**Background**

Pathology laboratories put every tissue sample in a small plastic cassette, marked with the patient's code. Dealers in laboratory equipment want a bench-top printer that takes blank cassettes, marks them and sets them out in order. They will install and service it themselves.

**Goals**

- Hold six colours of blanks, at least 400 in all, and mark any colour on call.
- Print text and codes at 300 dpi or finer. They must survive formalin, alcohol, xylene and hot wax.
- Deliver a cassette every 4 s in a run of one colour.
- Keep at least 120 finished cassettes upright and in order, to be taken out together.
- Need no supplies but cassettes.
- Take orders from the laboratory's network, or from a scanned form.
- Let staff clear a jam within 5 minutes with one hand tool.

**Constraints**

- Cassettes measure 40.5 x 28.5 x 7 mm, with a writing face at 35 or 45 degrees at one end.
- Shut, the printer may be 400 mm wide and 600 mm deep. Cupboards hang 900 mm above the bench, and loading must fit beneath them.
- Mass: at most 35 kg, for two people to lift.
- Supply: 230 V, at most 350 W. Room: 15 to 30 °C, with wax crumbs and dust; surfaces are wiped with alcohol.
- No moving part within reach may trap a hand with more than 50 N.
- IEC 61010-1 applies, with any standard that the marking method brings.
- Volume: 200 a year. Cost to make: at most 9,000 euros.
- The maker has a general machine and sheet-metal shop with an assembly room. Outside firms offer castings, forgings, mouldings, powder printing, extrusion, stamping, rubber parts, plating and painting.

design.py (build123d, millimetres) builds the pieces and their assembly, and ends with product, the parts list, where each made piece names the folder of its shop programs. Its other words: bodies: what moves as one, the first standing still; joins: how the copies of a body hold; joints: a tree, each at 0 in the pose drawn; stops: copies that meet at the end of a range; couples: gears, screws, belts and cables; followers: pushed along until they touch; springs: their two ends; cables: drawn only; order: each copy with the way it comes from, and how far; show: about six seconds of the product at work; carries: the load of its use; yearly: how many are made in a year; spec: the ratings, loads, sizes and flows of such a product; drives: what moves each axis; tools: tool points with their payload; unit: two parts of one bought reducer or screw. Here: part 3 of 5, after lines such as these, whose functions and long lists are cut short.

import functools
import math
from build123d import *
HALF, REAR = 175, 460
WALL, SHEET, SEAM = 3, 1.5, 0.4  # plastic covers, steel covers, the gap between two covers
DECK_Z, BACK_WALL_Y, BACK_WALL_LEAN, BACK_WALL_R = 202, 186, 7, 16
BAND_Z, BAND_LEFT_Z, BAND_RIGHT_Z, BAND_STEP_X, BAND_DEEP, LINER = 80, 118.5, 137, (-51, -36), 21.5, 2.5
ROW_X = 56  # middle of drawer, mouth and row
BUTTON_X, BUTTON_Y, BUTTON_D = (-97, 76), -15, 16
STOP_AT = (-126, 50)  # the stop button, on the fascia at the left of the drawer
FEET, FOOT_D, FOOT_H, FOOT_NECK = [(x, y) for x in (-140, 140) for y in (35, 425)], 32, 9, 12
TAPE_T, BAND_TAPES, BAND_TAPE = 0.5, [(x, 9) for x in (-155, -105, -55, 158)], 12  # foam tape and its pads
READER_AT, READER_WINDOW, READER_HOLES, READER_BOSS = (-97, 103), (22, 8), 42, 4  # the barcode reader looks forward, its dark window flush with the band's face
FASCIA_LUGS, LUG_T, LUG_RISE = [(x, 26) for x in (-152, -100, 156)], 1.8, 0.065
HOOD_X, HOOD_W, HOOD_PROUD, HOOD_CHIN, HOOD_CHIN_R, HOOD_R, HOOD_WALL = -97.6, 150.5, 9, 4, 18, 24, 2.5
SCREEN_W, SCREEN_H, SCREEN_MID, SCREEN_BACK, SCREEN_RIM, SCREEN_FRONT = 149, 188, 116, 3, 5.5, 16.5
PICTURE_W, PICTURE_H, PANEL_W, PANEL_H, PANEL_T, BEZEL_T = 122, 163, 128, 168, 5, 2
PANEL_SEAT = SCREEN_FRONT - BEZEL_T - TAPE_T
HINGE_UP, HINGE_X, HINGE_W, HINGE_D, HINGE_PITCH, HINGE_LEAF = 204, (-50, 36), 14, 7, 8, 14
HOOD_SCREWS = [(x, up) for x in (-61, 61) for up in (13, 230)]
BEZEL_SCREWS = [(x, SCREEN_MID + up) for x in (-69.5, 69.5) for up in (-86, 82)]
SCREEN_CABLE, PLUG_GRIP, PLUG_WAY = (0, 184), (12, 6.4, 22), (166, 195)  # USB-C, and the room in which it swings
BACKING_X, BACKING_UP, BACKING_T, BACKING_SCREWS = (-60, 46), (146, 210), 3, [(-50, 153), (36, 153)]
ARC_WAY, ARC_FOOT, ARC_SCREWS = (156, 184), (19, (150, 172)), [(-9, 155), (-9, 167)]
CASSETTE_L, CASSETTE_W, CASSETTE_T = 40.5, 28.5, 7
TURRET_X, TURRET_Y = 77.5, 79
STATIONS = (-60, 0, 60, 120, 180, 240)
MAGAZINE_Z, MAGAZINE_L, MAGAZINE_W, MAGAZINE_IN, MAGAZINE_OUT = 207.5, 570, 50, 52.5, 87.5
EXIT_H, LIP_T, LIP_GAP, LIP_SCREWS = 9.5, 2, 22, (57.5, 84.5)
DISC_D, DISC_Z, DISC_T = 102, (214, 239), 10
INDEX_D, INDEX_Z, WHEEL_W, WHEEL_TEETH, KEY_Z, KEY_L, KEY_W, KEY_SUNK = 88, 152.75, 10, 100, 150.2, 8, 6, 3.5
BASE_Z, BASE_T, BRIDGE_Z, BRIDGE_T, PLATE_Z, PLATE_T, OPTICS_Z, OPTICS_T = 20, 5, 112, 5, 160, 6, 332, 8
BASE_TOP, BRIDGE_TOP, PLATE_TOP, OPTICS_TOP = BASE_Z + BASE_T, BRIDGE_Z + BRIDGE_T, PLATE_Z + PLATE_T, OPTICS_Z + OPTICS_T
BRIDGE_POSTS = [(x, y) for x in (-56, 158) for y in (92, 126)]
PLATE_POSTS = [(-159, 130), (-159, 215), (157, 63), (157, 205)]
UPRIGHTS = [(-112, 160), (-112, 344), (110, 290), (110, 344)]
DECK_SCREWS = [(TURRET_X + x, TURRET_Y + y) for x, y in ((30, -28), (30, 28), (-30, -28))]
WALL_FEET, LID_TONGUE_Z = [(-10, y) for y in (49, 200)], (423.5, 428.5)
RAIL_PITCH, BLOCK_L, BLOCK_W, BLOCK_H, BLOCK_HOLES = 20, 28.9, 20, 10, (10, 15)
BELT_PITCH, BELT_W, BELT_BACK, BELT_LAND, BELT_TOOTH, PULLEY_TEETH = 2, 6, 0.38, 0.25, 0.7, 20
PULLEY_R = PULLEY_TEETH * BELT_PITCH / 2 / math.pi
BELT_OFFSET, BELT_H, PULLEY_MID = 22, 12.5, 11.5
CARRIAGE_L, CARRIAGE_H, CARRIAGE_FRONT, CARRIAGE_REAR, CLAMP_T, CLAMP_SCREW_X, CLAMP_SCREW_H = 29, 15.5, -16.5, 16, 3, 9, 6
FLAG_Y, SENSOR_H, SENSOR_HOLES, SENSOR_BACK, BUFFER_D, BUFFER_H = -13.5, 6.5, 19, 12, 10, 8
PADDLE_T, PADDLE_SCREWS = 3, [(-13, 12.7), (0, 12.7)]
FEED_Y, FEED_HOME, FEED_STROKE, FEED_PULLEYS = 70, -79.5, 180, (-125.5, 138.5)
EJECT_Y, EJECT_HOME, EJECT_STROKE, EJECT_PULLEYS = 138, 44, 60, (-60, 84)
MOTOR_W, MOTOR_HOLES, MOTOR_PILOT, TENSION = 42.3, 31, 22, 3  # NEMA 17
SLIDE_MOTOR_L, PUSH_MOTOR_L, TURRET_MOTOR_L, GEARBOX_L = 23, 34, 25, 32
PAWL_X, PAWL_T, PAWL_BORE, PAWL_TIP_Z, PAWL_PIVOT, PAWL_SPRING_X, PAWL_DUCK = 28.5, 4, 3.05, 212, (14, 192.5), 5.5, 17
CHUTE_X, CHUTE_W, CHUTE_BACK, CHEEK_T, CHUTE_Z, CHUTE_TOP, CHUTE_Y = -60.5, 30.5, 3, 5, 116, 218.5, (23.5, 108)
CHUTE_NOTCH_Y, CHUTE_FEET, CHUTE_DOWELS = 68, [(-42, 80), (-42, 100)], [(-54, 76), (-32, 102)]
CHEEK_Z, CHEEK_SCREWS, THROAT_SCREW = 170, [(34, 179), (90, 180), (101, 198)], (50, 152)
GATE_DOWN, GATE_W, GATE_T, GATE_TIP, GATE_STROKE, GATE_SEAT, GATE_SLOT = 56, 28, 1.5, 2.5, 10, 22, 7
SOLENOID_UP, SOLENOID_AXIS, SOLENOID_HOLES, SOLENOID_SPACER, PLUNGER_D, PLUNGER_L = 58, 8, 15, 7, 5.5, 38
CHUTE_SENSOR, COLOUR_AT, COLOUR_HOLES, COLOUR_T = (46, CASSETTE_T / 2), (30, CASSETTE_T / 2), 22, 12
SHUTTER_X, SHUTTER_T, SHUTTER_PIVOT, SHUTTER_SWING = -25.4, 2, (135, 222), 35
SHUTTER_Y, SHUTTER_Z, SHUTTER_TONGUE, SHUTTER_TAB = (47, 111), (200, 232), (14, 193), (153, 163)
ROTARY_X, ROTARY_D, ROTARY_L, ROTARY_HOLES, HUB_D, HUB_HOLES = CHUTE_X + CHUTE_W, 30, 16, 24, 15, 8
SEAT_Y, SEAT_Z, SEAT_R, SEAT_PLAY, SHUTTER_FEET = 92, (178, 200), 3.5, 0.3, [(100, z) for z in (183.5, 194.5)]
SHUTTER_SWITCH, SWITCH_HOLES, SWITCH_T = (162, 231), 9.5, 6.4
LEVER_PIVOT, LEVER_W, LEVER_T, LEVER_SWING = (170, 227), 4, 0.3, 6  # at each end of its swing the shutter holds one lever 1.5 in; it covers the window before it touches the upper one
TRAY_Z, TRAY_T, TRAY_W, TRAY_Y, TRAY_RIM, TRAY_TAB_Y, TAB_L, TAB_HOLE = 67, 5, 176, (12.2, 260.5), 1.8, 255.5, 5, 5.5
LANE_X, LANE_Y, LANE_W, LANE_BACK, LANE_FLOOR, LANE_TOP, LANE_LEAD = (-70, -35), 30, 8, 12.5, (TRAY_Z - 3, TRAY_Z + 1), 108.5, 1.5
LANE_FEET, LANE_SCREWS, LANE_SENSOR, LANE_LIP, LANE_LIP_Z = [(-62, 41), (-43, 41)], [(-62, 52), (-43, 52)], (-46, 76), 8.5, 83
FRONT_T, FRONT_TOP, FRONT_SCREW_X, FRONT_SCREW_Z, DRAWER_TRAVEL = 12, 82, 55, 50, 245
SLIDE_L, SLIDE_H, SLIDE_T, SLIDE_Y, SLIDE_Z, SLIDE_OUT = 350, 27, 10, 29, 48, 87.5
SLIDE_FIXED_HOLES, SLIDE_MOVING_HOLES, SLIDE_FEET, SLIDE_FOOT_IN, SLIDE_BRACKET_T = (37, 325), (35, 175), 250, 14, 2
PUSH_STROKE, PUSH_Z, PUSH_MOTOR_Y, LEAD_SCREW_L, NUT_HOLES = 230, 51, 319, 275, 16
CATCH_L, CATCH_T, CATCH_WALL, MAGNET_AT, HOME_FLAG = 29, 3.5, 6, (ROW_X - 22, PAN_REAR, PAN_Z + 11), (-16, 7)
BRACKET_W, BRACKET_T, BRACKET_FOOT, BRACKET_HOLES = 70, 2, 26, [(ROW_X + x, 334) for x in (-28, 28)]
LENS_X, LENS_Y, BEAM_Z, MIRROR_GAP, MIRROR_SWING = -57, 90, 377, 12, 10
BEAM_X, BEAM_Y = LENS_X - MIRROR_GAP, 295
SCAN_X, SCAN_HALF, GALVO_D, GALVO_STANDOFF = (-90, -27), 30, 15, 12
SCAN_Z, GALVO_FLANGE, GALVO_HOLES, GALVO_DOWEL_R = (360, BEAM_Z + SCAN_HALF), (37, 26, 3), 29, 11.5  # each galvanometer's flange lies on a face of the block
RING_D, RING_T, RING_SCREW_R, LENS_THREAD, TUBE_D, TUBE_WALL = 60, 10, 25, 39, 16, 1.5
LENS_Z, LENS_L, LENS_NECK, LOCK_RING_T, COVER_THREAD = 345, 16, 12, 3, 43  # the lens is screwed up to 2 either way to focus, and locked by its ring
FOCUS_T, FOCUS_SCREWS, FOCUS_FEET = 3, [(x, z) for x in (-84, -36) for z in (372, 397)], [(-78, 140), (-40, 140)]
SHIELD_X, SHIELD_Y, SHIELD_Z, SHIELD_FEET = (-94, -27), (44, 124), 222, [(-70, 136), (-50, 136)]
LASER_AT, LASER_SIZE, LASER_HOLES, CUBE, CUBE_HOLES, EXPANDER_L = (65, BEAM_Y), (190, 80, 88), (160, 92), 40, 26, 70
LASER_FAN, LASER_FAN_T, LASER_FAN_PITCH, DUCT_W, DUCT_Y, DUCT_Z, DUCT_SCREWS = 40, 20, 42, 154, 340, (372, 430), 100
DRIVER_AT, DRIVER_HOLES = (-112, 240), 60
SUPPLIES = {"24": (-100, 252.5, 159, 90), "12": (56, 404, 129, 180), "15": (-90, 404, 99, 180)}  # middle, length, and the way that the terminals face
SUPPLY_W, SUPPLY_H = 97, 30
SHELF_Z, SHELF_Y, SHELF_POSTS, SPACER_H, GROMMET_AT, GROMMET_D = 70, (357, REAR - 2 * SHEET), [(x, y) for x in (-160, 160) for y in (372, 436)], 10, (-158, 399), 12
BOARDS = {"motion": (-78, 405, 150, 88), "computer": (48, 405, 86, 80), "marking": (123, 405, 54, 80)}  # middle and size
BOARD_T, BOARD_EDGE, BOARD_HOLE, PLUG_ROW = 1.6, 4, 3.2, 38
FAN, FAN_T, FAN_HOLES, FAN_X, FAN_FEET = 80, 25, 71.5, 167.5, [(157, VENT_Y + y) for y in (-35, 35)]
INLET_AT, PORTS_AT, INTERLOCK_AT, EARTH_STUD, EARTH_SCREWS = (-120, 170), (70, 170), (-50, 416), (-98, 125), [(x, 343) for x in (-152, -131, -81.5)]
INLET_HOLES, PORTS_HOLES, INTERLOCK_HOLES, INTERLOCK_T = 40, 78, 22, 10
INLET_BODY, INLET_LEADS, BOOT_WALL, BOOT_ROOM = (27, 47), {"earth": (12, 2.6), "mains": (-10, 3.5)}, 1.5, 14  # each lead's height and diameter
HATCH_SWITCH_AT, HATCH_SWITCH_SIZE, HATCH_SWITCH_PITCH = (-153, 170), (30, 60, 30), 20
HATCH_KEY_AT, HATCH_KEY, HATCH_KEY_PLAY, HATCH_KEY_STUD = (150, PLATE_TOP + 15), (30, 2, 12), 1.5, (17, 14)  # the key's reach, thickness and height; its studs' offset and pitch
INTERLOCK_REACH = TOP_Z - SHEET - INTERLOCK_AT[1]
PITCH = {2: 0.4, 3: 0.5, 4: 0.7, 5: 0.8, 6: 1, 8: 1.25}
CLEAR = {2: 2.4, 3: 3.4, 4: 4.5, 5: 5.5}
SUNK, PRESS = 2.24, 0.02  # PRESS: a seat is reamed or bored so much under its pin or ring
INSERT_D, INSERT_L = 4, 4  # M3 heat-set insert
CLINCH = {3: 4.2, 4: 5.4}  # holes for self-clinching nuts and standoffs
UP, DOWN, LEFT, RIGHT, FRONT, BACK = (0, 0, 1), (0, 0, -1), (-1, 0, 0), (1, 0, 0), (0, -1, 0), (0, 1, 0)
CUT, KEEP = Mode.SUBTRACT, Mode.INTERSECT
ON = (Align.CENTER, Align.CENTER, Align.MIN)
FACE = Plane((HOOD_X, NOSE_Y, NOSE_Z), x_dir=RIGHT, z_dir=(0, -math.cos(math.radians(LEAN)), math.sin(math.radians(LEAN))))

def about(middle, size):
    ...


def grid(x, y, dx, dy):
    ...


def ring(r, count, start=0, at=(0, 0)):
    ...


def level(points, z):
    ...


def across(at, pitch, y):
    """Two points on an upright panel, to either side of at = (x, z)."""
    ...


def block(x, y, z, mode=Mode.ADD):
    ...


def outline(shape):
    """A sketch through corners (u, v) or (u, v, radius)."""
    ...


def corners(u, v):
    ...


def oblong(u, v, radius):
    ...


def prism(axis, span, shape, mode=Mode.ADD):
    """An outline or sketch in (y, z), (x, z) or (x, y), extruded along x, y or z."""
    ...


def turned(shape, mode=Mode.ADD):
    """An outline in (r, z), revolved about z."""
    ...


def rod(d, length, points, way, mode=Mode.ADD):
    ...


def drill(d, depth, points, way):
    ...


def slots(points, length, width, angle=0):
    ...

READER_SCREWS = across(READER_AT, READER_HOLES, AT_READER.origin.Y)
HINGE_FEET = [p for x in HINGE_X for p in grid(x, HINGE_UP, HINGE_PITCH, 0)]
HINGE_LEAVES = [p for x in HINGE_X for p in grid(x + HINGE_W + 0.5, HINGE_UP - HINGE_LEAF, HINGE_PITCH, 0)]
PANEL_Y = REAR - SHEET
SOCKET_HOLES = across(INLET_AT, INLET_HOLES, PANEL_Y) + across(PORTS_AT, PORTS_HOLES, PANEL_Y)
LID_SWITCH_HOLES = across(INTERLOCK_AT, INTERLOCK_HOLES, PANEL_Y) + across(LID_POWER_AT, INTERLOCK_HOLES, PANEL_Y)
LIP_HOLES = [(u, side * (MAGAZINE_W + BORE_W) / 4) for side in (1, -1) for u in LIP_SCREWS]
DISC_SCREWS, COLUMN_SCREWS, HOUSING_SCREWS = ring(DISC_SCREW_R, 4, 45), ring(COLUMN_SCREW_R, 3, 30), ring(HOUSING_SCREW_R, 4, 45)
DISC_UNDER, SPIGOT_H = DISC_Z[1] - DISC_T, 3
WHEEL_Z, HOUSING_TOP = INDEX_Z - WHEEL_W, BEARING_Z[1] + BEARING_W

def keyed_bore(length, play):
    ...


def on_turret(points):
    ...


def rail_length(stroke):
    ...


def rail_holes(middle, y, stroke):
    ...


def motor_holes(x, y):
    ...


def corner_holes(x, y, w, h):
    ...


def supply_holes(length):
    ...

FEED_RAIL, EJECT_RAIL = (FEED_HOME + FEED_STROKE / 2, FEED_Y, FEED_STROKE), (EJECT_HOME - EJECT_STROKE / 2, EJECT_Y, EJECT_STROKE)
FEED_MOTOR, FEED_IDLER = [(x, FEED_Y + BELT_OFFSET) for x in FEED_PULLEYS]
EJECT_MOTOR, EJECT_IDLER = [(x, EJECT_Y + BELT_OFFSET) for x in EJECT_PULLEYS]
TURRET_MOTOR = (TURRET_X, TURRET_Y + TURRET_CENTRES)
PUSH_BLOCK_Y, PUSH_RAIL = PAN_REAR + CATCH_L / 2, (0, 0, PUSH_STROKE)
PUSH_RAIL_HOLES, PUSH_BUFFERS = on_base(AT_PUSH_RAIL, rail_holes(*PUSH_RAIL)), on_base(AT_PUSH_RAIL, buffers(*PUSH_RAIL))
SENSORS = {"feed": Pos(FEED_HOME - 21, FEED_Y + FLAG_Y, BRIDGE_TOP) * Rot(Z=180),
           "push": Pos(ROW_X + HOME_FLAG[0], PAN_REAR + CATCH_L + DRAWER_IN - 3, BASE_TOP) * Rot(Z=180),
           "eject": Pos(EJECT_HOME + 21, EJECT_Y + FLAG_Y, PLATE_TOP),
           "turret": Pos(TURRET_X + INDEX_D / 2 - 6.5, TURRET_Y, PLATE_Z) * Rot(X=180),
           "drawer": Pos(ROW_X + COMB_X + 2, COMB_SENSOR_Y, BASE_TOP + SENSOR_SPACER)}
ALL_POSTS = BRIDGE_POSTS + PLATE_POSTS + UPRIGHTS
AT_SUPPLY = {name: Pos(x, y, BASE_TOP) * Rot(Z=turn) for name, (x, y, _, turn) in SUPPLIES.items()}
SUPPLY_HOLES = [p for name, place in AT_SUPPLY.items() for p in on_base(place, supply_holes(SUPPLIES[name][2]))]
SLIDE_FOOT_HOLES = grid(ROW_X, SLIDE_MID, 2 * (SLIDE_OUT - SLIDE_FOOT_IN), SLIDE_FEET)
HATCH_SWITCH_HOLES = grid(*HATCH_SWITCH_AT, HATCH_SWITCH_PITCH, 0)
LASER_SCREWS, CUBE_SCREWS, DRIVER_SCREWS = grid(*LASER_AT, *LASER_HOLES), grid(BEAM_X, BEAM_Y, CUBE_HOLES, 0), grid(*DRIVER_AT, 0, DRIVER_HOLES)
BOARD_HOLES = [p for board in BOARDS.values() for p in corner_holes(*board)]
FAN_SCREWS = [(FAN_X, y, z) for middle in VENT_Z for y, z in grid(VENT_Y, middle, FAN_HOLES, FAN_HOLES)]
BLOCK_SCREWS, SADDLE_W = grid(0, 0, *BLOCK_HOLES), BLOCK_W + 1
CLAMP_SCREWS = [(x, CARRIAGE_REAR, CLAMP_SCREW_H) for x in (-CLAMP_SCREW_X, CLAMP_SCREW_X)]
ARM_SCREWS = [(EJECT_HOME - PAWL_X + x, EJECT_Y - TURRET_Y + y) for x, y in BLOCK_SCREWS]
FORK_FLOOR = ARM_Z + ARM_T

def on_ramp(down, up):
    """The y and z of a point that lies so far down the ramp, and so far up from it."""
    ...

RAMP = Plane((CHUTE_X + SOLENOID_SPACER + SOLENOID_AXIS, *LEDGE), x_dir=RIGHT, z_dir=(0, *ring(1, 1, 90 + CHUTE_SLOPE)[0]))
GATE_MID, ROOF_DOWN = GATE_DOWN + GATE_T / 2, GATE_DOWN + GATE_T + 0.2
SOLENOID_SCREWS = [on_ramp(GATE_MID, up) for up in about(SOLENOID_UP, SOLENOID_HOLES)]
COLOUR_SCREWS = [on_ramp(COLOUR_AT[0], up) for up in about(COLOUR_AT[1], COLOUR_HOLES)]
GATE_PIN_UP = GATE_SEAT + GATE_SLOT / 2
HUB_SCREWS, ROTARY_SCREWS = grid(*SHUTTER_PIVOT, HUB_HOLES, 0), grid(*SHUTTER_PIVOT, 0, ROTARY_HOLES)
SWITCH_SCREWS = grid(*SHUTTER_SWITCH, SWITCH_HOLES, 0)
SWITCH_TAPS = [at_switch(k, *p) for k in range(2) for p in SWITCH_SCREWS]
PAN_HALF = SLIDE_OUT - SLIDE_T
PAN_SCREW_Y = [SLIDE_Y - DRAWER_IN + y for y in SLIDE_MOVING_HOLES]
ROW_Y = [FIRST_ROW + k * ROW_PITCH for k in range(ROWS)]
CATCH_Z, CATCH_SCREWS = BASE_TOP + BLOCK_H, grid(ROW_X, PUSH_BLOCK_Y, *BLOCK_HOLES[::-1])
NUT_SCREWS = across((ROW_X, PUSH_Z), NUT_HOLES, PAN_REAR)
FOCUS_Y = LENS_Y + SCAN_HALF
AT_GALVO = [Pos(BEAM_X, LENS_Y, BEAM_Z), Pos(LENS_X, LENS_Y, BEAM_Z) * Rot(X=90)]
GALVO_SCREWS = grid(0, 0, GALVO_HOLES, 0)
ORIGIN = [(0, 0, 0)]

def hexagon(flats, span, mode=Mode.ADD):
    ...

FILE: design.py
def thread(d, start, end, male=False, pitch=None):
    return {"male": male, "d": d, "pitch": pitch or PITCH[d], "from": list(start), "to": list(end)}


def threads(d, depth, points, way):
    return [thread(d, p, Vector(p) + Vector(way) * depth) for p in points]


@functools.cache
def make_screw(size):
    """ISO4762 cap, ISO7380 button, ISO7045 pan, ISO10642 countersunk or ISO4026 set screw, such as "ISO4762 M3x8"."""
    standard, (d, length) = size.split()[0], map(int, size.split()[1][1:].split("x"))
    r, key = d / 2, {2: 1.5, 3: 2.5, 4: 3, 5: 4}[d]
    cap, button = {2: 1.9, 3: 2.75, 4: 3.5, 5: 4.25}[d], 0.95 * d
    head = {"ISO4762": [(r, 0), (cap, 0), (cap, 0.9 * d), (cap - 0.1 * d, d), (0, d)],
            "ISO7380": [(r, 0), (button, 0), (button, 0.1 * d), (0.75 * d, 0.38 * d), (0.45 * d, 0.55 * d), (0, 0.55 * d)],
            "ISO7045": [(r, 0), (d, 0), (d, 0.4 * d), (0.6 * d, 0.8 * d), (0, 0.8 * d)],
            "ISO10642": [(r, r - SUNK * r), (SUNK * r, 0), (0, 0)], "ISO4026": [(r, 0), (0, 0)]}[standard]
    with BuildPart() as part:
        turned([(0, -length), (r - 0.12 * d, -length), (r, 0.12 * d - length)] + head)
        hexagon(key * (1 if standard == "ISO4762" else 0.7), (head[-1][1] - 0.4 * d, head[-1][1]), CUT)
    return part.part


def make_sleeve(d, bore, length):
    with BuildPart() as part:
        Cylinder(d / 2, length, align=ON)
        drill(bore, length, ORIGIN, UP)
    return part.part


def make_insert():
    with BuildPart() as part:
        rod(INSERT_D, INSERT_L, ORIGIN, DOWN)
        drill(3, INSERT_L, ORIGIN, DOWN)
    return part.part


def make_clinch_nut(d):
    body, height = {3: (6.3, 1.5), 4: (7.9, 2)}[d]
    with BuildPart() as part:
        turned([(d / 2, -0.9), (CLINCH[d] / 2, -0.9), (CLINCH[d] / 2, 0), (body / 2, 0), (body / 2, height), (d / 2, height)])
    return part.part


def make_saddle():
    with BuildPart() as part:
        Box(12, 18, 1.2, align=ON)
        prism("x", about(0, 4), oblong(about(0, 14.4), (0, 17.4), 1.2))
        block(about(0, 4), about(0, 12), (1.2, 16.2), CUT)
    return part.part


def make_grommet():
    r = GROMMET_D / 2
    with BuildPart() as part:
        turned([(4, -2), (r, -2), (r + 0.8, 0), (r, 0), (r, SHEET), (r + 2, SHEET), (r + 2, SHEET + 2, 0.8), (4, SHEET + 2)])
    return part.part


def make_thumb_screw(length, collar):
    """M3, with a knurled head of 12."""
    with BuildPart() as part:
        rod(3, length, ORIGIN, DOWN)
        rod(6, collar + 1, ORIGIN, UP)
        rod(12, 2.5, [(0, 0, collar)], UP)
    return part.part


def make_pin(d, length):
    with BuildPart() as part:
        Cylinder(d / 2, length, align=ON)
        chamfer(part.edges().filter_by(GeomType.CIRCLE), 0.25)
    return part.part


def make_nut(d, flats, height):
    with BuildPart() as part:
        hexagon(flats, (0, height))
        drill(d, height, ORIGIN, UP)
    return part.part


def make_lock_nut():
    with BuildPart() as part:
        turned([(10, 0), (15, 0), (16, 1), (16, 4), (13, 6), (10, 6)])
        with PolarLocations(16, 4):
            Box(4, 4, 14, mode=CUT)
    return part.part


def make_key():
    with BuildPart() as part:
        block((0, KEY_W), about(0, KEY_W), about(0, KEY_L))
    return part.part


def make_standoff(d, flats, height, stud):
    with BuildPart() as part:
        hexagon(flats, (0, height))
        rod(d, stud, ORIGIN, DOWN)
        drill(d, 2 * d, [(0, 0, height)], DOWN)
    return part.part


def make_foot():
    with BuildPart() as part:
        turned([(0, 0), (FOOT_D / 2, 0, 1.5), (FOOT_D / 2, FOOT_H, 1.5), (FOOT_NECK / 2, FOOT_H), (FOOT_NECK / 2, 12), (4, 12), (4, BASE_TOP - 0.5), (0, BASE_TOP - 0.5)])
    return part.part


def make_buffer():
    with BuildPart() as part:
        turned([(0, -5), (2, -5), (2, 0), (BUFFER_D / 2, 0), (BUFFER_D / 2, BUFFER_H, 1), (0, BUFFER_H)])
    return part.part


def make_earth_tag():
    with BuildPart() as part:
        Cylinder(4, 0.8, align=ON)
        block((0, 11), (-2, 2), (0, 0.8))
        block((7, 11), (-2, 2), (0, 9))
        drill(4.3, 1, ORIGIN, UP)
    return part.part


def make_stepper(length, shaft):
    """NEMA 17; the plug's socket is at -y."""
    half, corner = MOTOR_W / 2, 4.5
    with BuildPart() as part:
        block((-half, half), (-half, half), (-length, 0))
        chamfer(part.edges().filter_by(Axis.Z), corner)
        with Locations(*level(grid(0, 0, MOTOR_W, MOTOR_W), -length / 2)):
            Box(9.5, 9.5, length - 17, rotation=(0, 0, 45), mode=CUT)
        rod(MOTOR_PILOT, 2, ORIGIN, UP)
        block((-8, 8), (-half - 4, -half), (2 - length, 8 - length))
        drill(shaft + 0.2, 10, [(0, 0, 2)], DOWN)
        drill(3, 4.5, level(motor_holes(0, 0), 0), DOWN)
    return part.part


def make_geared_stepper():
    """A planetary gearbox with the motor's own square, pilot and holes."""
    with BuildPart() as part:
        block(about(0, MOTOR_W), about(0, MOTOR_W), (-GEARBOX_L, 0))
        chamfer(part.edges().filter_by(Axis.Z), 3)
        with Locations((0, 0, -GEARBOX_L)):
            add(make_stepper(TURRET_MOTOR_L, 5))
        rod(MOTOR_PILOT, 2, ORIGIN, UP)
        drill(8.2, 10, [(0, 0, 2)], DOWN)
        drill(3, 4.5, level(motor_holes(0, 0), 0), DOWN)
    return part.part


def make_stepper_shaft(d):
    with BuildPart() as part:
        rod(d, 31.8, [(0, 0, 24)], DOWN)
        block((d / 2 - 0.5, d), about(0, d), (8, 24), CUT)
    return part.part


def make_lead_screw():
    with BuildPart() as part:
        rod(8, LEAD_SCREW_L + 7.8, [(0, 0, LEAD_SCREW_L)], DOWN)
        chamfer(part.edges().group_by(Axis.Z)[-1], 0.8)
    return part.part


def make_lead_nut():
    with BuildPart() as part:
        turned([(4.05, -1.5), (5.1, -1.5), (5.1, 0), (11, 0), (11, 3.5), (5.1, 3.5), (5.1, 13.5), (4.05, 13.5)])
        drill(3, 3.5, level(ring(NUT_HOLES / 2, 4), 0), UP)
    return part.part


def pitch_radius(teeth):
    return teeth * BELT_PITCH / 2 / math.pi


def toothed_rim(teeth, low, width):
    r = pitch_radius(teeth) - BELT_LAND
    grooves = [(-0.7, 0), (-0.45, 0.75), (0.45, 0.75), (0.7, 0)]
    prism("z", (low, low + width), [ring(r - depth, 1, 360 * k / teeth + math.degrees(along / r))[0] for k in range(teeth) for along, depth in grooves])
    rod(2 * r + 3.8, 1, [(0, 0, low), (0, 0, low + width - 1)], UP)


def make_pulley(bore):
    """With the hole for the set screw that bears on the shaft's flat."""
    with BuildPart() as part:
        toothed_rim(PULLEY_TEETH, PULLEY_MID - 4.5, 9)
        rod(16, PULLEY_MID - 4.5, ORIGIN, UP)
        drill(bore, 16, ORIGIN, UP)
        drill(3, 8, [(0, 0, 3.5)], RIGHT)
    return part.part


def make_idler():
    with BuildPart() as part:
        toothed_rim(PULLEY_TEETH, 0.2, 8.6)
        drill(8.06, 9, ORIGIN, UP)
    return part.part


def make_turret_wheel():
    with BuildPart() as part:
        toothed_rim(WHEEL_TEETH, 0, WHEEL_W)
        keyed_bore(WHEEL_W, 0.04)
    return part.part


def make_belt(centres, teeth):
    """From a 20 tooth pulley at the origin round one of so many teeth at x = centres."""
    r1, r2 = PULLEY_R, pitch_radius(teeth)
    a = math.asin((r2 - r1) / centres)
    near, run, far = r1 * (math.pi / 2 - a), centres * math.cos(a), r2 * (math.pi / 2 + a)

    def point(along, out):
        s = abs(along)
        angle = math.pi - min(s, near) / r1 - max(s - near - run, 0) / r2
        share = min(max((s - near) / run, 0), 1)
        r = r1 + (r2 - r1) * share + out
        return centres * share + r * math.cos(angle), math.copysign(1, along) * r * math.sin(angle)

    half = round((near + run + far) / BELT_PITCH)
    tooth = [(-0.65, 0), (-0.4, BELT_TOOTH), (0.4, BELT_TOOTH), (0.65, 0)]
    with BuildSketch() as back:
        with BuildLine():
            for side in (-1, 1):
                Line(point(side * near, BELT_BACK), point(side * (near + run), BELT_BACK))
            ThreePointArc(*[point(s, BELT_BACK) for s in (-near, 0, near)])
            ThreePointArc(*[point(s, BELT_BACK) for s in (near + run, near + run + far, -near - run)])
        make_face()
    with BuildPart() as part:
        prism("z", about(0, BELT_W), back.sketch)
        prism("z", about(0, BELT_W), [point(k * BELT_PITCH + s, -BELT_LAND - deep) for k in range(-half, half) for s, deep in tooth], CUT)
    return part.part


def rail_section(play):
    w, n = 4.5 + play, 3.7 + play
    half = [(w, -play), (w, 2.9), (n, 3.8), (n, 4.4), (w, 5.2), (w, 6.5 + play)]
    return half + [(-y, z) for y, z in reversed(half)]


def make_rail(stroke):
    with BuildPart() as part:
        prism("x", about(0, rail_length(stroke)), rail_section(0))
        drill(3.5, 3, level(rail_holes(0, 0, stroke), 0), UP)
        drill(6, 4, level(rail_holes(0, 0, stroke), 3), UP)
    return part.part


def make_rail_block():
    with BuildPart() as part:
        block(about(0, BLOCK_L - 10), about(0, BLOCK_W), (2, BLOCK_H))
        block(about(0, BLOCK_L), about(0, BLOCK_W - 0.6), (2, BLOCK_H - 0.4))
        prism("x", about(0, BLOCK_L), rail_section(0.05), CUT)
        drill(3, 3, level(BLOCK_SCREWS, BLOCK_H), DOWN)
    return part.part


def make_slide_outer():
    half, stop = SLIDE_H / 2, SLIDE_L - 4 - DRAWER_TRAVEL
    side = [(0, half), (9, half), (9, half - 1.2), (7.5, half - 1.2), (7.5, 9.05), (4.5, 9.05), (4.5, half - 1.2), (1.2, half - 1.2)]
    holes = [(0, y, 0) for y in SLIDE_FIXED_HOLES]
    with BuildPart() as part:
        prism("y", (0, SLIDE_L), side + [(x, -z) for x, z in reversed(side)])
        block((1, 6), (stop - 6, stop), (4.5, 7))
        rod(7, 4, holes, RIGHT)
        drill(4, 4, holes, RIGHT)
    return part.part


def make_slide_inner():
    side = [(SLIDE_T, 10.3), (7.55, 10.3), (7.55, 9), (4.45, 9), (4.45, 10.3), (3.5, 10.3), (3.5, 7.8), (8.8, 7.8)]
    holes = [(SLIDE_T, y, 0) for y in SLIDE_MOVING_HOLES]
    with BuildPart() as part:
        prism("y", (0, SLIDE_L), side + [(x, -z) for x, z in reversed(side)])
        block((3, 9), (SLIDE_L - 4, SLIDE_L), (4.5, 7))
        rod(7, 5, holes, LEFT)
        drill(4, 5, holes, LEFT)
    return part.part

def make_hinge_foot():
    with BuildPart() as part:
        block(about(0, HINGE_W), about(0, HINGE_D), (HOOD_WALL - HOOD_PROUD, 0))
        rod(HINGE_D, HINGE_W, [(-HINGE_W / 2, 0, 0)], RIGHT)
        drill(3, HINGE_W - 2, [(HINGE_W / 2, 0, 0)], LEFT)
        drill(3, 5, level(grid(0, 0, HINGE_PITCH, 0), HOOD_WALL - HOOD_PROUD), UP)
    return part.part


LEAF_HOLES = level(grid(HINGE_W + 0.5, -HINGE_LEAF, HINGE_PITCH, 0), SCREEN_RIM - HOOD_PROUD)


def make_hinge_leaf():
    with BuildPart() as part:
        block(about(HINGE_W + 0.5, HINGE_W), (-HINGE_LEAF - 4, 0), (SCREEN_RIM - HOOD_PROUD, SCREEN_RIM + 3 - HOOD_PROUD))
        rod(HINGE_D, HINGE_W, [(HINGE_W / 2 + 0.5, 0, 0)], RIGHT)
        rod(3, HINGE_W, [(HINGE_W / 2 + 2, 0, 0)], LEFT)
        drill(3, 3, LEAF_HOLES, UP)
    return part.part


USB_C = (8.3, 2.5)


def make_display():
    with BuildPart() as part:
        block(about(0, PANEL_W), about(SCREEN_MID, PANEL_H), (PANEL_SEAT - PANEL_T, PANEL_SEAT))
        block(about(0, PICTURE_W - 2.6), about(SCREEN_MID, PICTURE_H - 2.6), (PANEL_SEAT, SCREEN_FRONT - 0.2))
        prism("z", (PANEL_SEAT - PANEL_T, PANEL_SEAT - 0.8), slots([SCREEN_CABLE], *USB_C), CUT)
    return part.part


def make_display_plug():
    with BuildPart() as part:
        prism("z", (-PLUG_GRIP[2], 0), oblong(about(0, PLUG_GRIP[0]), about(0, PLUG_GRIP[1]), 2.5))
        prism("z", (0, 4), slots([(0, 0)], *USB_C))
    return part.part


def make_tape(length, width, t=TAPE_T):
    with BuildPart() as part:
        Box(length, width, t, align=ON)
    return part.part


READER_SIZE = (30, 14, 16)


def make_reader():
    with BuildPart() as part:
        Box(*READER_SIZE, align=ON)
        block(*[about(0, size) for size in READER_WINDOW], (-LINER - READER_BOSS, 0))
        prism("z", (0, 2), oblong(about(0, READER_HOLES + 8), about(0, 10), 3))
        drill(CLEAR[3], 2, level(grid(0, 0, READER_HOLES, 0), 0), UP)
    return part.part


BUTTON_L = 26


def make_button():
    r = BUTTON_D / 2
    with BuildPart() as part:
        turned([(0, -BUTTON_L), (r - 2, -BUTTON_L), (r - 2, -14), (r, -14), (r, 0), (r + 1, 0), (r + 1, 1), (r - 0.5, 1.8), (0, 1.8)])
    return part.part


def make_stop_button():
    r = BUTTON_D / 2
    with BuildPart() as part:
        turned([(0, -BUTTON_L), (r - 2, -BUTTON_L), (r - 2, -14), (r, -14), (r, 0), (r + 2, 0), (r + 2, 8), (14, 10), (14, 18, 2), (0, 18)])
    return part.part


def make_slot_sensor():
    with BuildPart() as part:
        block((0, SENSOR_BACK + 4), about(0, 6.4), (0, 13.4))
        block((0, 8), about(0, 7), about(SENSOR_H, 5), CUT)
        prism("z", (0, 3), oblong(about(SENSOR_BACK, 7), about(0, SENSOR_HOLES + 7), 2))
        drill(3.2, 3, level(grid(SENSOR_BACK, 0, 0, SENSOR_HOLES), 0), UP)
    return part.part


def make_colour_sensor():
    with BuildPart() as part:
        block((-COLOUR_T, 0), about(0, 14), about(0, COLOUR_HOLES + 8))
        drill(7, 1.5, ORIGIN, LEFT)
        drill(3.2, COLOUR_T, [(0, 0, z) for z in about(0, COLOUR_HOLES)], LEFT)
    return part.part


SOLENOID_TAPS = [(-SOLENOID_AXIS, 0, z) for z in about(SOLENOID_UP, SOLENOID_HOLES)]


def make_solenoid():
    with BuildPart() as part:
        block((-SOLENOID_AXIS, 7), about(0, 16), about(SOLENOID_UP, 30))
        block((3.5 - SOLENOID_AXIS, 5.8), about(0, 16), about(SOLENOID_UP, 27.6), CUT)
        rod(10, 28, [(0, 0, SOLENOID_UP - 14)], UP)
        drill(PLUNGER_D + 0.1, PLUNGER_L, [(0, 0, GATE_SEAT + PLUNGER_L + GATE_STROKE)], DOWN)
        drill(3, 2.6, SOLENOID_TAPS, RIGHT)
    return part.part


def make_plunger():
    with BuildPart() as part:
        rod(PLUNGER_D, PLUNGER_L, [(0, 0, GATE_SEAT)], UP)
        block(about(0, PLUNGER_D), about(0, GATE_T + 0.1), (GATE_SEAT, GATE_SEAT + GATE_SLOT), CUT)
        drill(2.05, PLUNGER_D, [(0, -PLUNGER_D / 2, GATE_PIN_UP)], BACK)
    return part.part


ROTARY_TAPS, HUB_TAPS = [(ROTARY_X, *p) for p in ROTARY_SCREWS], [(SHUTTER_X, *p) for p in HUB_SCREWS]


def make_rotary_solenoid():
    with BuildPart() as part:
        rod(ROTARY_D, ROTARY_L, [(ROTARY_X, *SHUTTER_PIVOT)], LEFT)
        drill(HUB_D + 0.1, 6, [(ROTARY_X, *SHUTTER_PIVOT)], LEFT)
        drill(3, 5, ROTARY_TAPS, LEFT)
    return part.part


def make_rotary_hub():
    with BuildPart() as part:
        rod(HUB_D, SHUTTER_X - ROTARY_X + 5.9, [(SHUTTER_X, *SHUTTER_PIVOT)], LEFT)
        drill(3, 5, HUB_TAPS, LEFT)
    return part.part


def make_shutter_switch():
    (y, z), x = SHUTTER_SWITCH, (ROTARY_X - SWITCH_T, ROTARY_X)
    with BuildPart() as part:
        block(x, about(y, 20), (LEVER_PIVOT[1] - 1, z + 7))
        block(about(sum(x) / 2, LEVER_W + 0.2), (y - 10, LEVER_PIVOT[0] + 1), (LEVER_PIVOT[1] - 1, LEVER_PIVOT[1] + 1), CUT)
        drill(CLEAR[2], SWITCH_T, [(ROTARY_X, *p) for p in SWITCH_SCREWS], LEFT)
    return part.part


def make_shutter_switch_lever():
    (y, z), tip = LEVER_PIVOT, (SHUTTER_TAB[0] + 2, SHUTTER_PIVOT[1] + SHUTTER_T)
    with BuildPart() as part:
        prism("x", about(ROTARY_X - SWITCH_T / 2, LEVER_W), [tip, (y, z - LEVER_T), (y, z), (tip[0], tip[1] + LEVER_T)])
    return part.part


GALVO_L = 38


def make_galvanometer():
    """The origin is the middle of the mirror; the position detector is in the cap. Its maker sets the mirror's zero to the notch in the flange."""
    r, face, (length, width, t) = GALVO_D / 2 - 0.02, GALVO_STANDOFF, GALVO_FLANGE
    seat = (SCAN_HALF, SCAN_HALF + t)
    with BuildPart() as part:
        prism("z", seat, oblong(about(0, length), about(0, width), 4))
        drill(CLEAR[3], t, level(GALVO_SCREWS, SCAN_HALF), UP)
        prism("z", seat, slots([(0, GALVO_DOWEL_R + 1.5)], 8, 3 + PRESS, 90), CUT)
        drill(2 * r, t, [(0, 0, SCAN_HALF)], UP)
        turned([(1.55, face), (r - 0.4, face), (r, face + 0.4), (r, face + 30), (11, face + 30), (11, face + GALVO_L), (0, face + GALVO_L), (0, face + 25), (1.55, face + 25)])
    return part.part


def make_galvanometer_rotor():
    with BuildPart() as part:
        rod(3, GALVO_STANDOFF + 19.9, [(0, 0, 5)], UP)
        block((-2, 2), (-0.5, 0.5), (5, 7), CUT)
    return part.part


def make_scan_mirror():
    with BuildPart() as part:
        prism("y", (-0.5, 0.5), [(-3, -5.5), (3, -5.5), (5, -3), (5, 3), (1.5, 7), (-1.5, 7), (-5, 3), (-5, -3)])
    return part.part


def make_lens():
    r, cover = LENS_THREAD / 2, COVER_THREAD / 2
    with BuildPart() as part:
        turned([(0, 3 - LENS_L), (cover, 3 - LENS_L), (cover, -LENS_L), (cover + 2, -LENS_L), (cover + 2, -2), (cover, 0), (r, 0), (r, LENS_NECK), (r - 3, LENS_NECK), (r - 3, 4), (0, 4)])
    return part.part


def make_lens_cover():
    """A flat window in a ring; it takes the fume, and screws out to be wiped."""
    r = COVER_THREAD / 2
    with BuildPart() as part:
        turned([(0, -1), (r - 2, -1), (r - 2, -2), (r + 2, -2), (r + 2, 0), (r, 0), (r, 2.4), (r - 2, 2.4), (r - 2, 1), (0, 1)])
    return part.part


def make_laser():
    (length, width, height), beam = LASER_SIZE, BEAM_Z - OPTICS_TOP
    with BuildPart() as part:
        block(about(0, length), about(0, width), (0, height))
        block(about(0, length), about(0, LASER_HOLES[1] + 12), (0, 4))
        with Locations((0, 0, height - LASER_FAN / 2)):
            with GridLocations(7, 1, 18, 1):
                Box(4.5, width, LASER_FAN - 4, mode=CUT)  # its own fans blow forward between these fins
        fans = [(k * LASER_FAN_PITCH, width / 2, height - LASER_FAN / 2) for k in (-1, 0, 1)]
        for x, y, z in fans:
            block(about(x, LASER_FAN), (y, y + LASER_FAN_T), about(z, LASER_FAN))
        drill(LASER_FAN - 2, LASER_FAN_T, fans, BACK)
        rod(18, LASER_FAN_T, fans, BACK)
        rod(22, LASER_AT[0] - length / 2 - BEAM_X - CUBE / 2 - 0.5, [(-length / 2, 0, beam)], LEFT)
        drill(CLEAR[4], 4, level(grid(0, 0, *LASER_HOLES), 0), UP)
    return part.part


def make_fold_mirror():
    beam = BEAM_Z - OPTICS_TOP
    with BuildPart() as part:
        block(about(0, CUBE), about(0, CUBE), (0, beam + CUBE / 2))
        prism("z", (beam - CUBE / 2, beam + CUBE / 2), [(-CUBE / 2, -6), (6, CUBE / 2), (-CUBE / 2, CUBE / 2)], CUT)
        rod(6, 8, [(-7 + s, 7 + s, beam + 1.5 * s) for s in (-6, 6)], (-1, 1, 0))  # adjusters
        drill(22, 8, [(0, -CUBE / 2, beam)], BACK)
        drill(10, CUBE / 2, [(CUBE / 2, 0, beam)], LEFT)
        drill(10, CUBE / 2, [(0, -CUBE / 2, beam)], BACK)
        drill(4, 10, level(grid(0, 0, CUBE_HOLES, 0), 0), UP)
    return part.part


def make_expander():
    with BuildPart() as part:
        turned([(0, -6), (11, -6), (11, 0), (13, 0), (13, 30), (15, 32), (15, EXPANDER_L), (TUBE_D / 2 + 0.1, EXPANDER_L), (TUBE_D / 2 + 0.1, EXPANDER_L - 4), (0, EXPANDER_L - 4)])
    return part.part


DRIVER_H = 36


def make_galvo_driver():
    with BuildPart() as part:
        block(about(0, 36), about(0, DRIVER_HOLES + 14), (0, DRIVER_H))
        with Locations((-18, 0, 21)):
            with GridLocations(1, 7, 1, 9):
                Box(16, 3.5, 30, mode=CUT)
        drill(4, 6, level(grid(0, 0, 0, DRIVER_HOLES), 0), UP)
    return part.part


TERMINAL_IN, TERMINAL_H, TERMINAL_PITCH = 8, 20, 9.5


def make_supply(length):
    end = length / 2
    with BuildPart() as part:
        block((-end, end), about(0, SUPPLY_W), (0, SUPPLY_H))
        block((end - 17, end), about(0, SUPPLY_W), (8, SUPPLY_H), CUT)
        block(about(end - TERMINAL_IN, 12), about(0, 7 * TERMINAL_PITCH), (8, TERMINAL_H))
        with Locations((-8, 0, SUPPLY_H)):
            with GridLocations(10, 1, length // 10 - 3, 1):
                Box(3, SUPPLY_W - 24, 2, mode=CUT)
        drill(3, 4, level(supply_holes(length), 0), UP)
    return part.part


def make_terminal_cover():
    """It shuts in the screws; the leads go in from above."""
    with BuildPart() as part:
        block(about(0, 15), about(0, 7 * TERMINAL_PITCH + 3), (8, TERMINAL_H + 2.5))
        block(about(0, 12), about(0, 7 * TERMINAL_PITCH), (8, TERMINAL_H + 1), CUT)
        prism("z", (TERMINAL_H, TERMINAL_H + 2.5), slots([(0, -2.5 * TERMINAL_PITCH)], TERMINAL_PITCH + 2, 4, 90), CUT)
        drill(4, 2.5, [(0, k * TERMINAL_PITCH, TERMINAL_H) for k in range(-1, 4)], UP)
    return part.part


CARD_PLUG_H = 12


def make_card(name):
    """A bought board: a heat sink in the middle, sockets along the front and rear edges."""
    _, _, w, h = BOARDS[name]
    with BuildPart() as part:
        block(about(0, w), about(0, h), (0, BOARD_T))
        block(about(0, 30), about(0, 30), (BOARD_T, 14))
        with Locations((0, 0, 14)):
            with GridLocations(5, 1, 5, 1):
                Box(2.5, 30, 16, mode=CUT)
        for y in about(0, h - 14):
            block(about(0, w - 20), about(y, 12), (BOARD_T, CARD_PLUG_H))
        drill(BOARD_HOLE, BOARD_T, level(corner_holes(0, 0, w, h), 0), UP)
    return part.part


def make_fan():
    with BuildPart() as part:
        prism("z", (0, FAN_T), oblong(about(0, FAN), about(0, FAN), 4))
        drill(FAN - 4, FAN_T, ORIGIN, UP)
        drill(4.3, FAN_T, level(grid(0, 0, FAN_HOLES, FAN_HOLES), 0), UP)
        rod(32, FAN_T - 2, ORIGIN, UP)
        block(about(0, FAN), about(0, 4), (0, 2))
        block(about(0, 4), about(0, FAN), (0, 2))
        with PolarLocations(25, 7):
            with Locations((0, 0, 13)):
                Box(22, 20, 1.2, rotation=(50, 0, 0))
    return part.part


def make_speaker():
    with BuildPart() as part:
        turned([(0, 6), (8, 6), (22, 1), (22, 0), (25, 0), (25, 3), (15, 9), (15, 15), (0, 15)])
    return part.part


INLET_DEEP, PORTS_DEEP = 30, 24


def inlet_outline(more):
    return oblong(*[about(0, size + 2 * more) for size in INLET_BODY], 2 + more)


def make_inlet():
    with BuildPart() as part:
        prism("y", (-INLET_DEEP, 0), inlet_outline(0))
        prism("y", (0, 3), [(-15.5, -25.5), (15.5, -25.5), (15.5, -10), (25, -4, 3), (25, 4, 3), (15.5, 10), (15.5, 25.5), (-15.5, 25.5), (-15.5, 10), (-25, 4, 3), (-25, -4, 3), (-15.5, -10)])
        prism("y", (-14, 3), [(-12, -22), (12, -22), (12, -11), (7, -6), (-7, -6), (-12, -11)], CUT)
        rod(2.5, 14, [(-7, -14, -16), (7, -14, -16), (0, -14, -12)], BACK)
        block(about(0, 19), (3, 5.5), (8, 21))  # rocker
        drill(CLEAR[3], 3, across((0, 0), INLET_HOLES, 0), BACK)
    return part.part


def make_inlet_boot():
    """It is stretched over the inlet's body and shuts in all of its terminals; only insulated leads leave it."""
    end = -INLET_DEEP - BOOT_ROOM
    with BuildPart() as part:
        prism("y", (end - BOOT_WALL, -SHEET), inlet_outline(BOOT_WALL))
        prism("y", (end, 0), inlet_outline(0), CUT)
        for z, d in INLET_LEADS.values():
            drill(d + 0.4, BOOT_WALL, [(0, end, z)], FRONT)
    return part.part


def make_ports():
    with BuildPart() as part:
        prism("y", (-PORTS_DEEP, 0), oblong(about(0, 63), about(0, 21), 2))
        prism("y", (0, 3), oblong(about(0, PORTS_HOLES + 10), about(0, 28), 3))
        for x, w, h in ((-21, 13.2, 5.8), (-3, 13.2, 5.8), (19, 12, 11)):
            block(about(x, w), (-10, 3), about(0, h), CUT)
        drill(CLEAR[3], 3, across((0, 0), PORTS_HOLES, 0), BACK)
    return part.part


def make_interlock():
    with BuildPart() as part:
        block(about(0, 28), (-INTERLOCK_T, 0), (-9, 7))
        rod(4, INTERLOCK_REACH, [(-6, -INTERLOCK_T / 2, 0)], UP)
        drill(3.2, INTERLOCK_T, across((0, 0), INTERLOCK_HOLES, 0), FRONT)
    return part.part


GLAND_D, GLAND_L = 18, 6


def make_hatch_switch():
    """Only its own key, deep in the slot, turns the cam that closes both contacts."""
    (width, length, height), (reach, t, tall), play = HATCH_SWITCH_SIZE, HATCH_KEY, 2 * HATCH_KEY_PLAY
    y, z = HATCH_KEY_AT[0] - HATCH_SWITCH_AT[1], HATCH_KEY_AT[1] - PLATE_TOP
    slot = corners(about(y, t + play), about(z, tall + play))
    with BuildPart() as part:
        prism("z", (0, height), oblong(about(0, width), about(0, length), 2))
        rod(GLAND_D, GLAND_L, [(0, length / 2, GLAND_D / 2 + 1)], BACK)
        prism("x", (-width / 2, reach + 2 - HALF - HATCH_SWITCH_AT[0]), slot, CUT)
        extrude(Plane.YZ.offset(1.5 - width / 2) * outline(slot), 1.5, dir=LEFT, taper=-45, mode=CUT)
        drill(4.3, height, level(grid(0, 0, HATCH_SWITCH_PITCH, 0), 0), UP)
    return part.part


def make_hatch_key():
    (reach, t, tall), (offset, pitch) = HATCH_KEY, HATCH_KEY_STUD
    with BuildPart() as part:
        prism("x", (0, t), oblong((-offset - 6, t / 2), about(0, pitch + 12), 2))
        prism("y", about(0, t), [(0, -tall / 2), (reach, -tall / 2, 2), (reach, tall / 2, 2), (0, tall / 2)])
        prism("y", about(0, t), oblong((reach - 9, reach - 3), about(0, tall / 2), 1), CUT)
        drill(CLEAR[4], t, [(0, -offset, z) for z in about(0, pitch)], RIGHT)
    return part.part


# ---- Places

AXIS = Pos(TURRET_X, TURRET_Y)
AT_STATION = [Pos(TURRET_X, TURRET_Y, MAGAZINE_Z) * Rot(Z=angle) for angle in STATIONS]
FEED_CARRIAGE, EJECT_CARRIAGE = Pos(FEED_HOME, FEED_Y, BRIDGE_TOP), Pos(EJECT_HOME, EJECT_Y, PLATE_TOP)
AT_FEED_MOTOR, AT_EJECT_MOTOR = Pos(*FEED_MOTOR, BRIDGE_Z) * Rot(Z=180), Pos(*EJECT_MOTOR, PLATE_Z) * Rot(Z=180)
AT_TURRET_MOTOR = Pos(*TURRET_MOTOR, PLATE_TOP) * Rot(X=180)
AT_PUSH_MOTOR = Pos(ROW_X, PUSH_MOTOR_Y, PUSH_Z) * Rot(X=90) * Rot(Z=90)
TURRET_BELT_Z = WHEEL_Z + WHEEL_W / 2
PULLEYS = [AT_FEED_MOTOR * Pos(Z=BRIDGE_T + BELT_H - PULLEY_MID), AT_EJECT_MOTOR * Pos(Z=PLATE_T + BELT_H - PULLEY_MID)]
AT_TURRET_PULLEY = AT_TURRET_MOTOR * Pos(Z=PLATE_TOP - TURRET_BELT_Z - PULLEY_MID)
IDLERS, IDLER_SPACER = [(*FEED_IDLER, BRIDGE_TOP), (*EJECT_IDLER, PLATE_TOP)], BELT_H - 4.5
AT_PAWL, AT_GATE, AT_PUSH_BLOCK = Pos(PAWL_X, TURRET_Y), RAMP.location * Pos(Y=-GATE_MID), Pos(ROW_X, PUSH_BLOCK_Y, BASE_TOP) * Rot(Z=90)
CHEEK_X = CHUTE_X - CHEEK_T
AT_COLOUR = RAMP.location * Pos(CHEEK_X - RAMP.origin.X, -COLOUR_AT[0], COLOUR_AT[1])
AT_PLUG = FACE.location * Pos(*SCREEN_CABLE, PANEL_SEAT - PANEL_T)
AT_HATCH_SWITCH, AT_INLET = Pos(*HATCH_SWITCH_AT, PLATE_TOP), Pos(INLET_AT[0], PANEL_Y, INLET_AT[1])
AT_TERMINALS = {name: place * Pos(SUPPLIES[name][2] / 2 - TERMINAL_IN) for name, place in AT_SUPPLY.items()}
AT_HINGE = [FACE.location * Pos(x, HINGE_UP, HOOD_PROUD) for x in HINGE_X]
AT_SLIDE = [Pos(ROW_X - SLIDE_OUT, SLIDE_Y, SLIDE_Z), Pos(ROW_X + SLIDE_OUT, SLIDE_Y, SLIDE_Z) * Rot(Y=180)]
SHELF_TOP, BOARD_Z = SHELF_Z + SHEET, SHELF_Z + SPACER_H
AT_STUD = Pos(EARTH_STUD[0], PANEL_Y, EARTH_STUD[1]) * Rot(X=90)
AT_EARTH = [*[Pos(x, y, BASE_TOP) * Rot(Z=180) for x, y in EARTH_SCREWS], AT_STUD * Pos(Z=SHEET)]
ROW_PLACES = [[Pos(ROW_X - 1 + (k - 2.5) * CASSETTE_W, ROW_Y[row] + CASSETTE_T / 2, TRAY_Z + CASSETTE_L / 2) * Rot(Z=180) * Rot(X=-90)
               for k in range(6)] for row in range(2)]


def spots(place, points):
    return [tuple((place * Pos(*p)).position) for p in points]


def facing(point, way):
    return Plane(point, z_dir=way).location


def sensor_screws(name):
    return "ISO4762 M3x8", spots(SENSORS[name], level(grid(SENSOR_BACK, 0, 0, SENSOR_HOLES), 3)), UP if name == "turret" else DOWN


AT_EYE, EYE_L = [facing((CHUTE_X, *on_ramp(*CHUTE_SENSOR)), LEFT), facing((LANE_SENSOR[0], LANE_Y + LANE_W, LANE_SENSOR[1]), BACK)], 25
AT_STOP = facing((STOP_AT[0], 0, STOP_AT[1]), FRONT)
INWARD = tuple(-FACE.z_dir)
OUTWARD = tuple(FACE.z_dir)

# Set screws and all screws on moving bodies take medium thread lock
SCREWS = {
    "Base post screw": ("ISO10642 M5x16", level(ALL_POSTS, BASE_Z), UP),
    "Bridge screw": ("ISO10642 M5x16", level(BRIDGE_POSTS, BRIDGE_TOP), DOWN),
    "Deck plate screw": ("ISO10642 M5x16", level(PLATE_POSTS, PLATE_TOP), DOWN),
    "Optical plate screw": ("ISO10642 M5x16", level(UPRIGHTS, OPTICS_TOP), DOWN),
    "Earth screw": ("ISO7380 M4x8", level(EARTH_SCREWS, BASE_TOP + 1.6), DOWN),
    "Supply screw": ("ISO10642 M3x8", level(SUPPLY_HOLES, BASE_Z), UP),
    "Shelf screw": ("ISO7380 M4x6", level(SHELF_POSTS, SHELF_TOP), DOWN),
    "Board screw": ("ISO4762 M3x6", level(BOARD_HOLES, BOARD_Z + BOARD_T), DOWN),
    "Fan screw": ("ISO4762 M3x30", [(x - FAN_T, y, z) for x, y, z in FAN_SCREWS], RIGHT),
    "Fan bracket screw": ("ISO10642 M3x8", level(FAN_FEET, BASE_Z), UP),
    "Drawer front screw": ("ISO4762 M3x5", [(x, FRONT_T + SHEET, FRONT_SCREW_Z) for x in about(ROW_X, 2 * FRONT_SCREW_X)], FRONT),
    "Left pan screw with thread lock": ("ISO7380 M4x6", [(ROW_X - PAN_HALF + SHEET, y, SLIDE_Z) for y in PAN_SCREW_Y], LEFT),
    "Right pan screw with thread lock": ("ISO7380 M4x6", [(ROW_X + PAN_HALF - SHEET, y, SLIDE_Z) for y in PAN_SCREW_Y], RIGHT),
    "Left slide screw": ("ISO7380 M4x6", [(ROW_X - SLIDE_OUT - SLIDE_BRACKET_T, SLIDE_Y + y, SLIDE_Z) for y in SLIDE_FIXED_HOLES], RIGHT),
    "Right slide screw": ("ISO7380 M4x6", [(ROW_X + SLIDE_OUT + SLIDE_BRACKET_T, SLIDE_Y + y, SLIDE_Z) for y in SLIDE_FIXED_HOLES], LEFT),
    "Slide bracket screw": ("ISO10642 M4x10", level(SLIDE_FOOT_HOLES, BASE_Z), UP),
    "Catch screw": ("ISO10642 M3x6", level(CATCH_SCREWS, CATCH_Z + CATCH_T), DOWN),
    "Pusher rail screw": ("ISO4762 M3x8", level(PUSH_RAIL_HOLES, BASE_TOP + 3), DOWN),
    "Drawer sensor screw": ("ISO7380 M3x12", *sensor_screws("drawer")[1:]),
    "Lane plate screw": ("ISO4762 M3x8", [(x, LANE_Y - SHEET, z) for x, z in LANE_SCREWS], BACK),
    "Lane screw": ("ISO10642 M4x16", level(LANE_FEET, BASE_Z), UP),
    "Feed rail screw": ("ISO4762 M3x8", level(rail_holes(*FEED_RAIL), BRIDGE_TOP + 3), DOWN),
    "Feed motor screw": ("ISO4762 M3x8", level(motor_holes(*FEED_MOTOR), BRIDGE_TOP), DOWN),
    "Feed carriage screw": ("ISO7380 M3x8", spots(FEED_CARRIAGE, level(BLOCK_SCREWS, CARRIAGE_H)), DOWN),
    "Feed clamp screw": ("ISO4762 M3x8", spots(FEED_CARRIAGE * Pos(Y=CLAMP_T), CLAMP_SCREWS), FRONT),
    "Paddle screw": ("ISO4762 M3x8", spots(FEED_CARRIAGE, [(CARRIAGE_L / 2 + PADDLE_T, y, z) for y, z in PADDLE_SCREWS]), LEFT),
    "Feed idler screw": ("ISO4762 M5x25", [Vector(IDLERS[0]) + (0, 0, IDLER_SPACER + 9)], DOWN),
    "Feed sensor screw": sensor_screws("feed"),
    "Pusher sensor screw": sensor_screws("push"),
    "Pusher motor screw": ("ISO4762 M3x6", [(x, PUSH_MOTOR_Y - BRACKET_T, z) for x, z in motor_holes(ROW_X, PUSH_Z)], BACK),
    "Lead nut screw": ("ISO4762 M3x10", NUT_SCREWS, BACK),
    "Pusher bracket screw": ("ISO7380 M4x6", level(BRACKET_HOLES, BASE_TOP + BRACKET_T), DOWN),
    "Ejector rail screw": ("ISO4762 M3x8", level(rail_holes(*EJECT_RAIL), PLATE_TOP + 3), DOWN),
    "Ejector motor screw": ("ISO4762 M3x10", level(motor_holes(*EJECT_MOTOR), PLATE_TOP), DOWN),
    "Ejector arm screw": ("ISO4762 M3x12", spots(AT_PAWL, level(ARM_SCREWS, FORK_FLOOR)), DOWN),
    "Ejector clamp screw": ("ISO4762 M3x8", spots(EJECT_CARRIAGE * Pos(Y=CLAMP_T), CLAMP_SCREWS), FRONT),
    "Ejector idler screw": ("ISO4762 M5x25", [Vector(IDLERS[1]) + (0, 0, IDLER_SPACER + 9)], DOWN),
    "Ejector sensor screw": sensor_screws("eject"),
    "Turret sensor screw": sensor_screws("turret"),
    "Turret motor screw": ("ISO4762 M3x10", level(motor_holes(*TURRET_MOTOR), PLATE_Z), UP),
    "Housing screw": ("ISO4762 M4x12", level(on_turret(HOUSING_SCREWS), PLATE_TOP + 6), DOWN),
    "Disc screw": ("ISO4762 M4x20", level(on_turret(DISC_SCREWS), DISC_Z[1] + SPIGOT_H), DOWN),
    "Column screw": ("ISO4762 M4x20", level(on_turret(COLUMN_SCREWS), DISC_UNDER), UP),
    "Lip screw": ("ISO7045 M2x6", [p for place in AT_STATION for p in spots(place, level(LIP_HOLES, -LIP_T))], UP),
    "Cheek screw": ("ISO4762 M3x12", [(CHEEK_X, y, z) for y, z in CHEEK_SCREWS], RIGHT),
    "Chute screw": ("ISO4762 M4x12", level(CHUTE_FEET, PLATE_Z), UP),
    "Solenoid screw with thread lock": ("ISO4762 M3x14", [(CHEEK_X, y, z) for y, z in SOLENOID_SCREWS], RIGHT),
    "Shutter screw": ("ISO10642 M3x6", spots(Pos(SHUTTER_T), HUB_TAPS), LEFT),
    "Shutter solenoid screw with thread lock": ("ISO10642 M3x6", spots(Pos(CHUTE_BACK), ROTARY_TAPS), LEFT),
    "Shutter switch screw": ("ISO4762 M2x10", [(ROTARY_X - SWITCH_T, y, z) for y, z in SWITCH_TAPS], RIGHT),
    "Shutter bracket screw": ("ISO10642 M3x10", [(ROTARY_X + CHUTE_BACK, y, z) for y, z in SHUTTER_FEET], LEFT),
    "Hatch switch screw": ("ISO4762 M4x35", level(HATCH_SWITCH_HOLES, PLATE_TOP + HATCH_SWITCH_SIZE[2]), DOWN),
    "Lens ring screw": ("ISO10642 M3x16", level(ring(RING_SCREW_R, 3, 90, (LENS_X, LENS_Y)), SCAN_Z[0] - RING_T), UP),
    **{f"{name} galvanometer screw": ("ISO4762 M3x10", spots(place, level(GALVO_SCREWS, SCAN_HALF + GALVO_FLANGE[2])), way) for name, place, way in zip(("First", "Second"), AT_GALVO, (DOWN, BACK))},
    "Focus screw": ("ISO4762 M4x10", [(x, FOCUS_Y + FOCUS_T, z) for x, z in FOCUS_SCREWS], FRONT),
    "Focus bracket screw": ("ISO4762 M4x10", level(FOCUS_FEET, OPTICS_TOP + FOCUS_T), DOWN),
    "Fold mirror screw": ("ISO10642 M4x16", level(CUBE_SCREWS, OPTICS_Z), UP),
    "Driver screw": ("ISO4762 M4x12", level(DRIVER_SCREWS, OPTICS_Z), UP),
    "Laser screw": ("ISO4762 M4x12", level(LASER_SCREWS, OPTICS_TOP + 4), DOWN),
    "Shield screw": ("ISO4762 M3x8", level(SHIELD_FEET, OPTICS_Z - SHEET), UP),

    "Colour sensor screw": ("ISO4762 M3x16", [(CHEEK_X - COLOUR_T, y, z) for y, z in COLOUR_SCREWS], RIGHT),
    "Fascia screw": ("ISO4762 M3x6", level(FASCIA_LUGS, BASE_TOP + LUG_T + 2.4 * LUG_RISE), DOWN),
    "Reader screw": ("ISO4762 M3x6", spots(Pos(Y=2), READER_SCREWS), FRONT),
    "Deck cover screw": ("ISO10642 M3x8", level(DECK_SCREWS, DECK_Z), DOWN),
    "Tower wall screw": ("ISO4762 M3x6", level(WALL_FEET, PLATE_TOP + SHEET), DOWN),
    "Left hood screw": ("ISO4762 M3x6", spots(FACE.location, level(HOOD_SCREWS[:2], -WALL)), OUTWARD),
    "Right hood screw": ("ISO4762 M3x8", spots(FACE.location, level(HOOD_SCREWS[2:], -WALL - SHEET)), OUTWARD),
    "Hinge plate screw": ("ISO10642 M3x6", spots(FACE.location, level(BACKING_SCREWS, HOOD_WALL)), INWARD),
    "Hinge foot screw": ("ISO4762 M3x10", spots(FACE.location, level(HINGE_FEET, -BACKING_T)), OUTWARD),
    "Hinge leaf screw with thread lock": ("ISO10642 M3x5", spots(FACE.location, level(HINGE_LEAVES, SCREEN_BACK)), OUTWARD),
    "Bezel screw": ("ISO10642 M3x6", spots(FACE.location, level(BEZEL_SCREWS, SCREEN_BACK)), OUTWARD),
    "Screen stay screw": ("ISO10642 M3x5", spots(FACE.location, level(ARC_SCREWS, SCREEN_BACK)), OUTWARD),
    "Socket screw": ("ISO7380 M3x8", spots(Pos(Y=3), SOCKET_HOLES), FRONT),
    "Interlock screw": ("ISO7380 M3x16", LID_SWITCH_HOLES, FRONT),
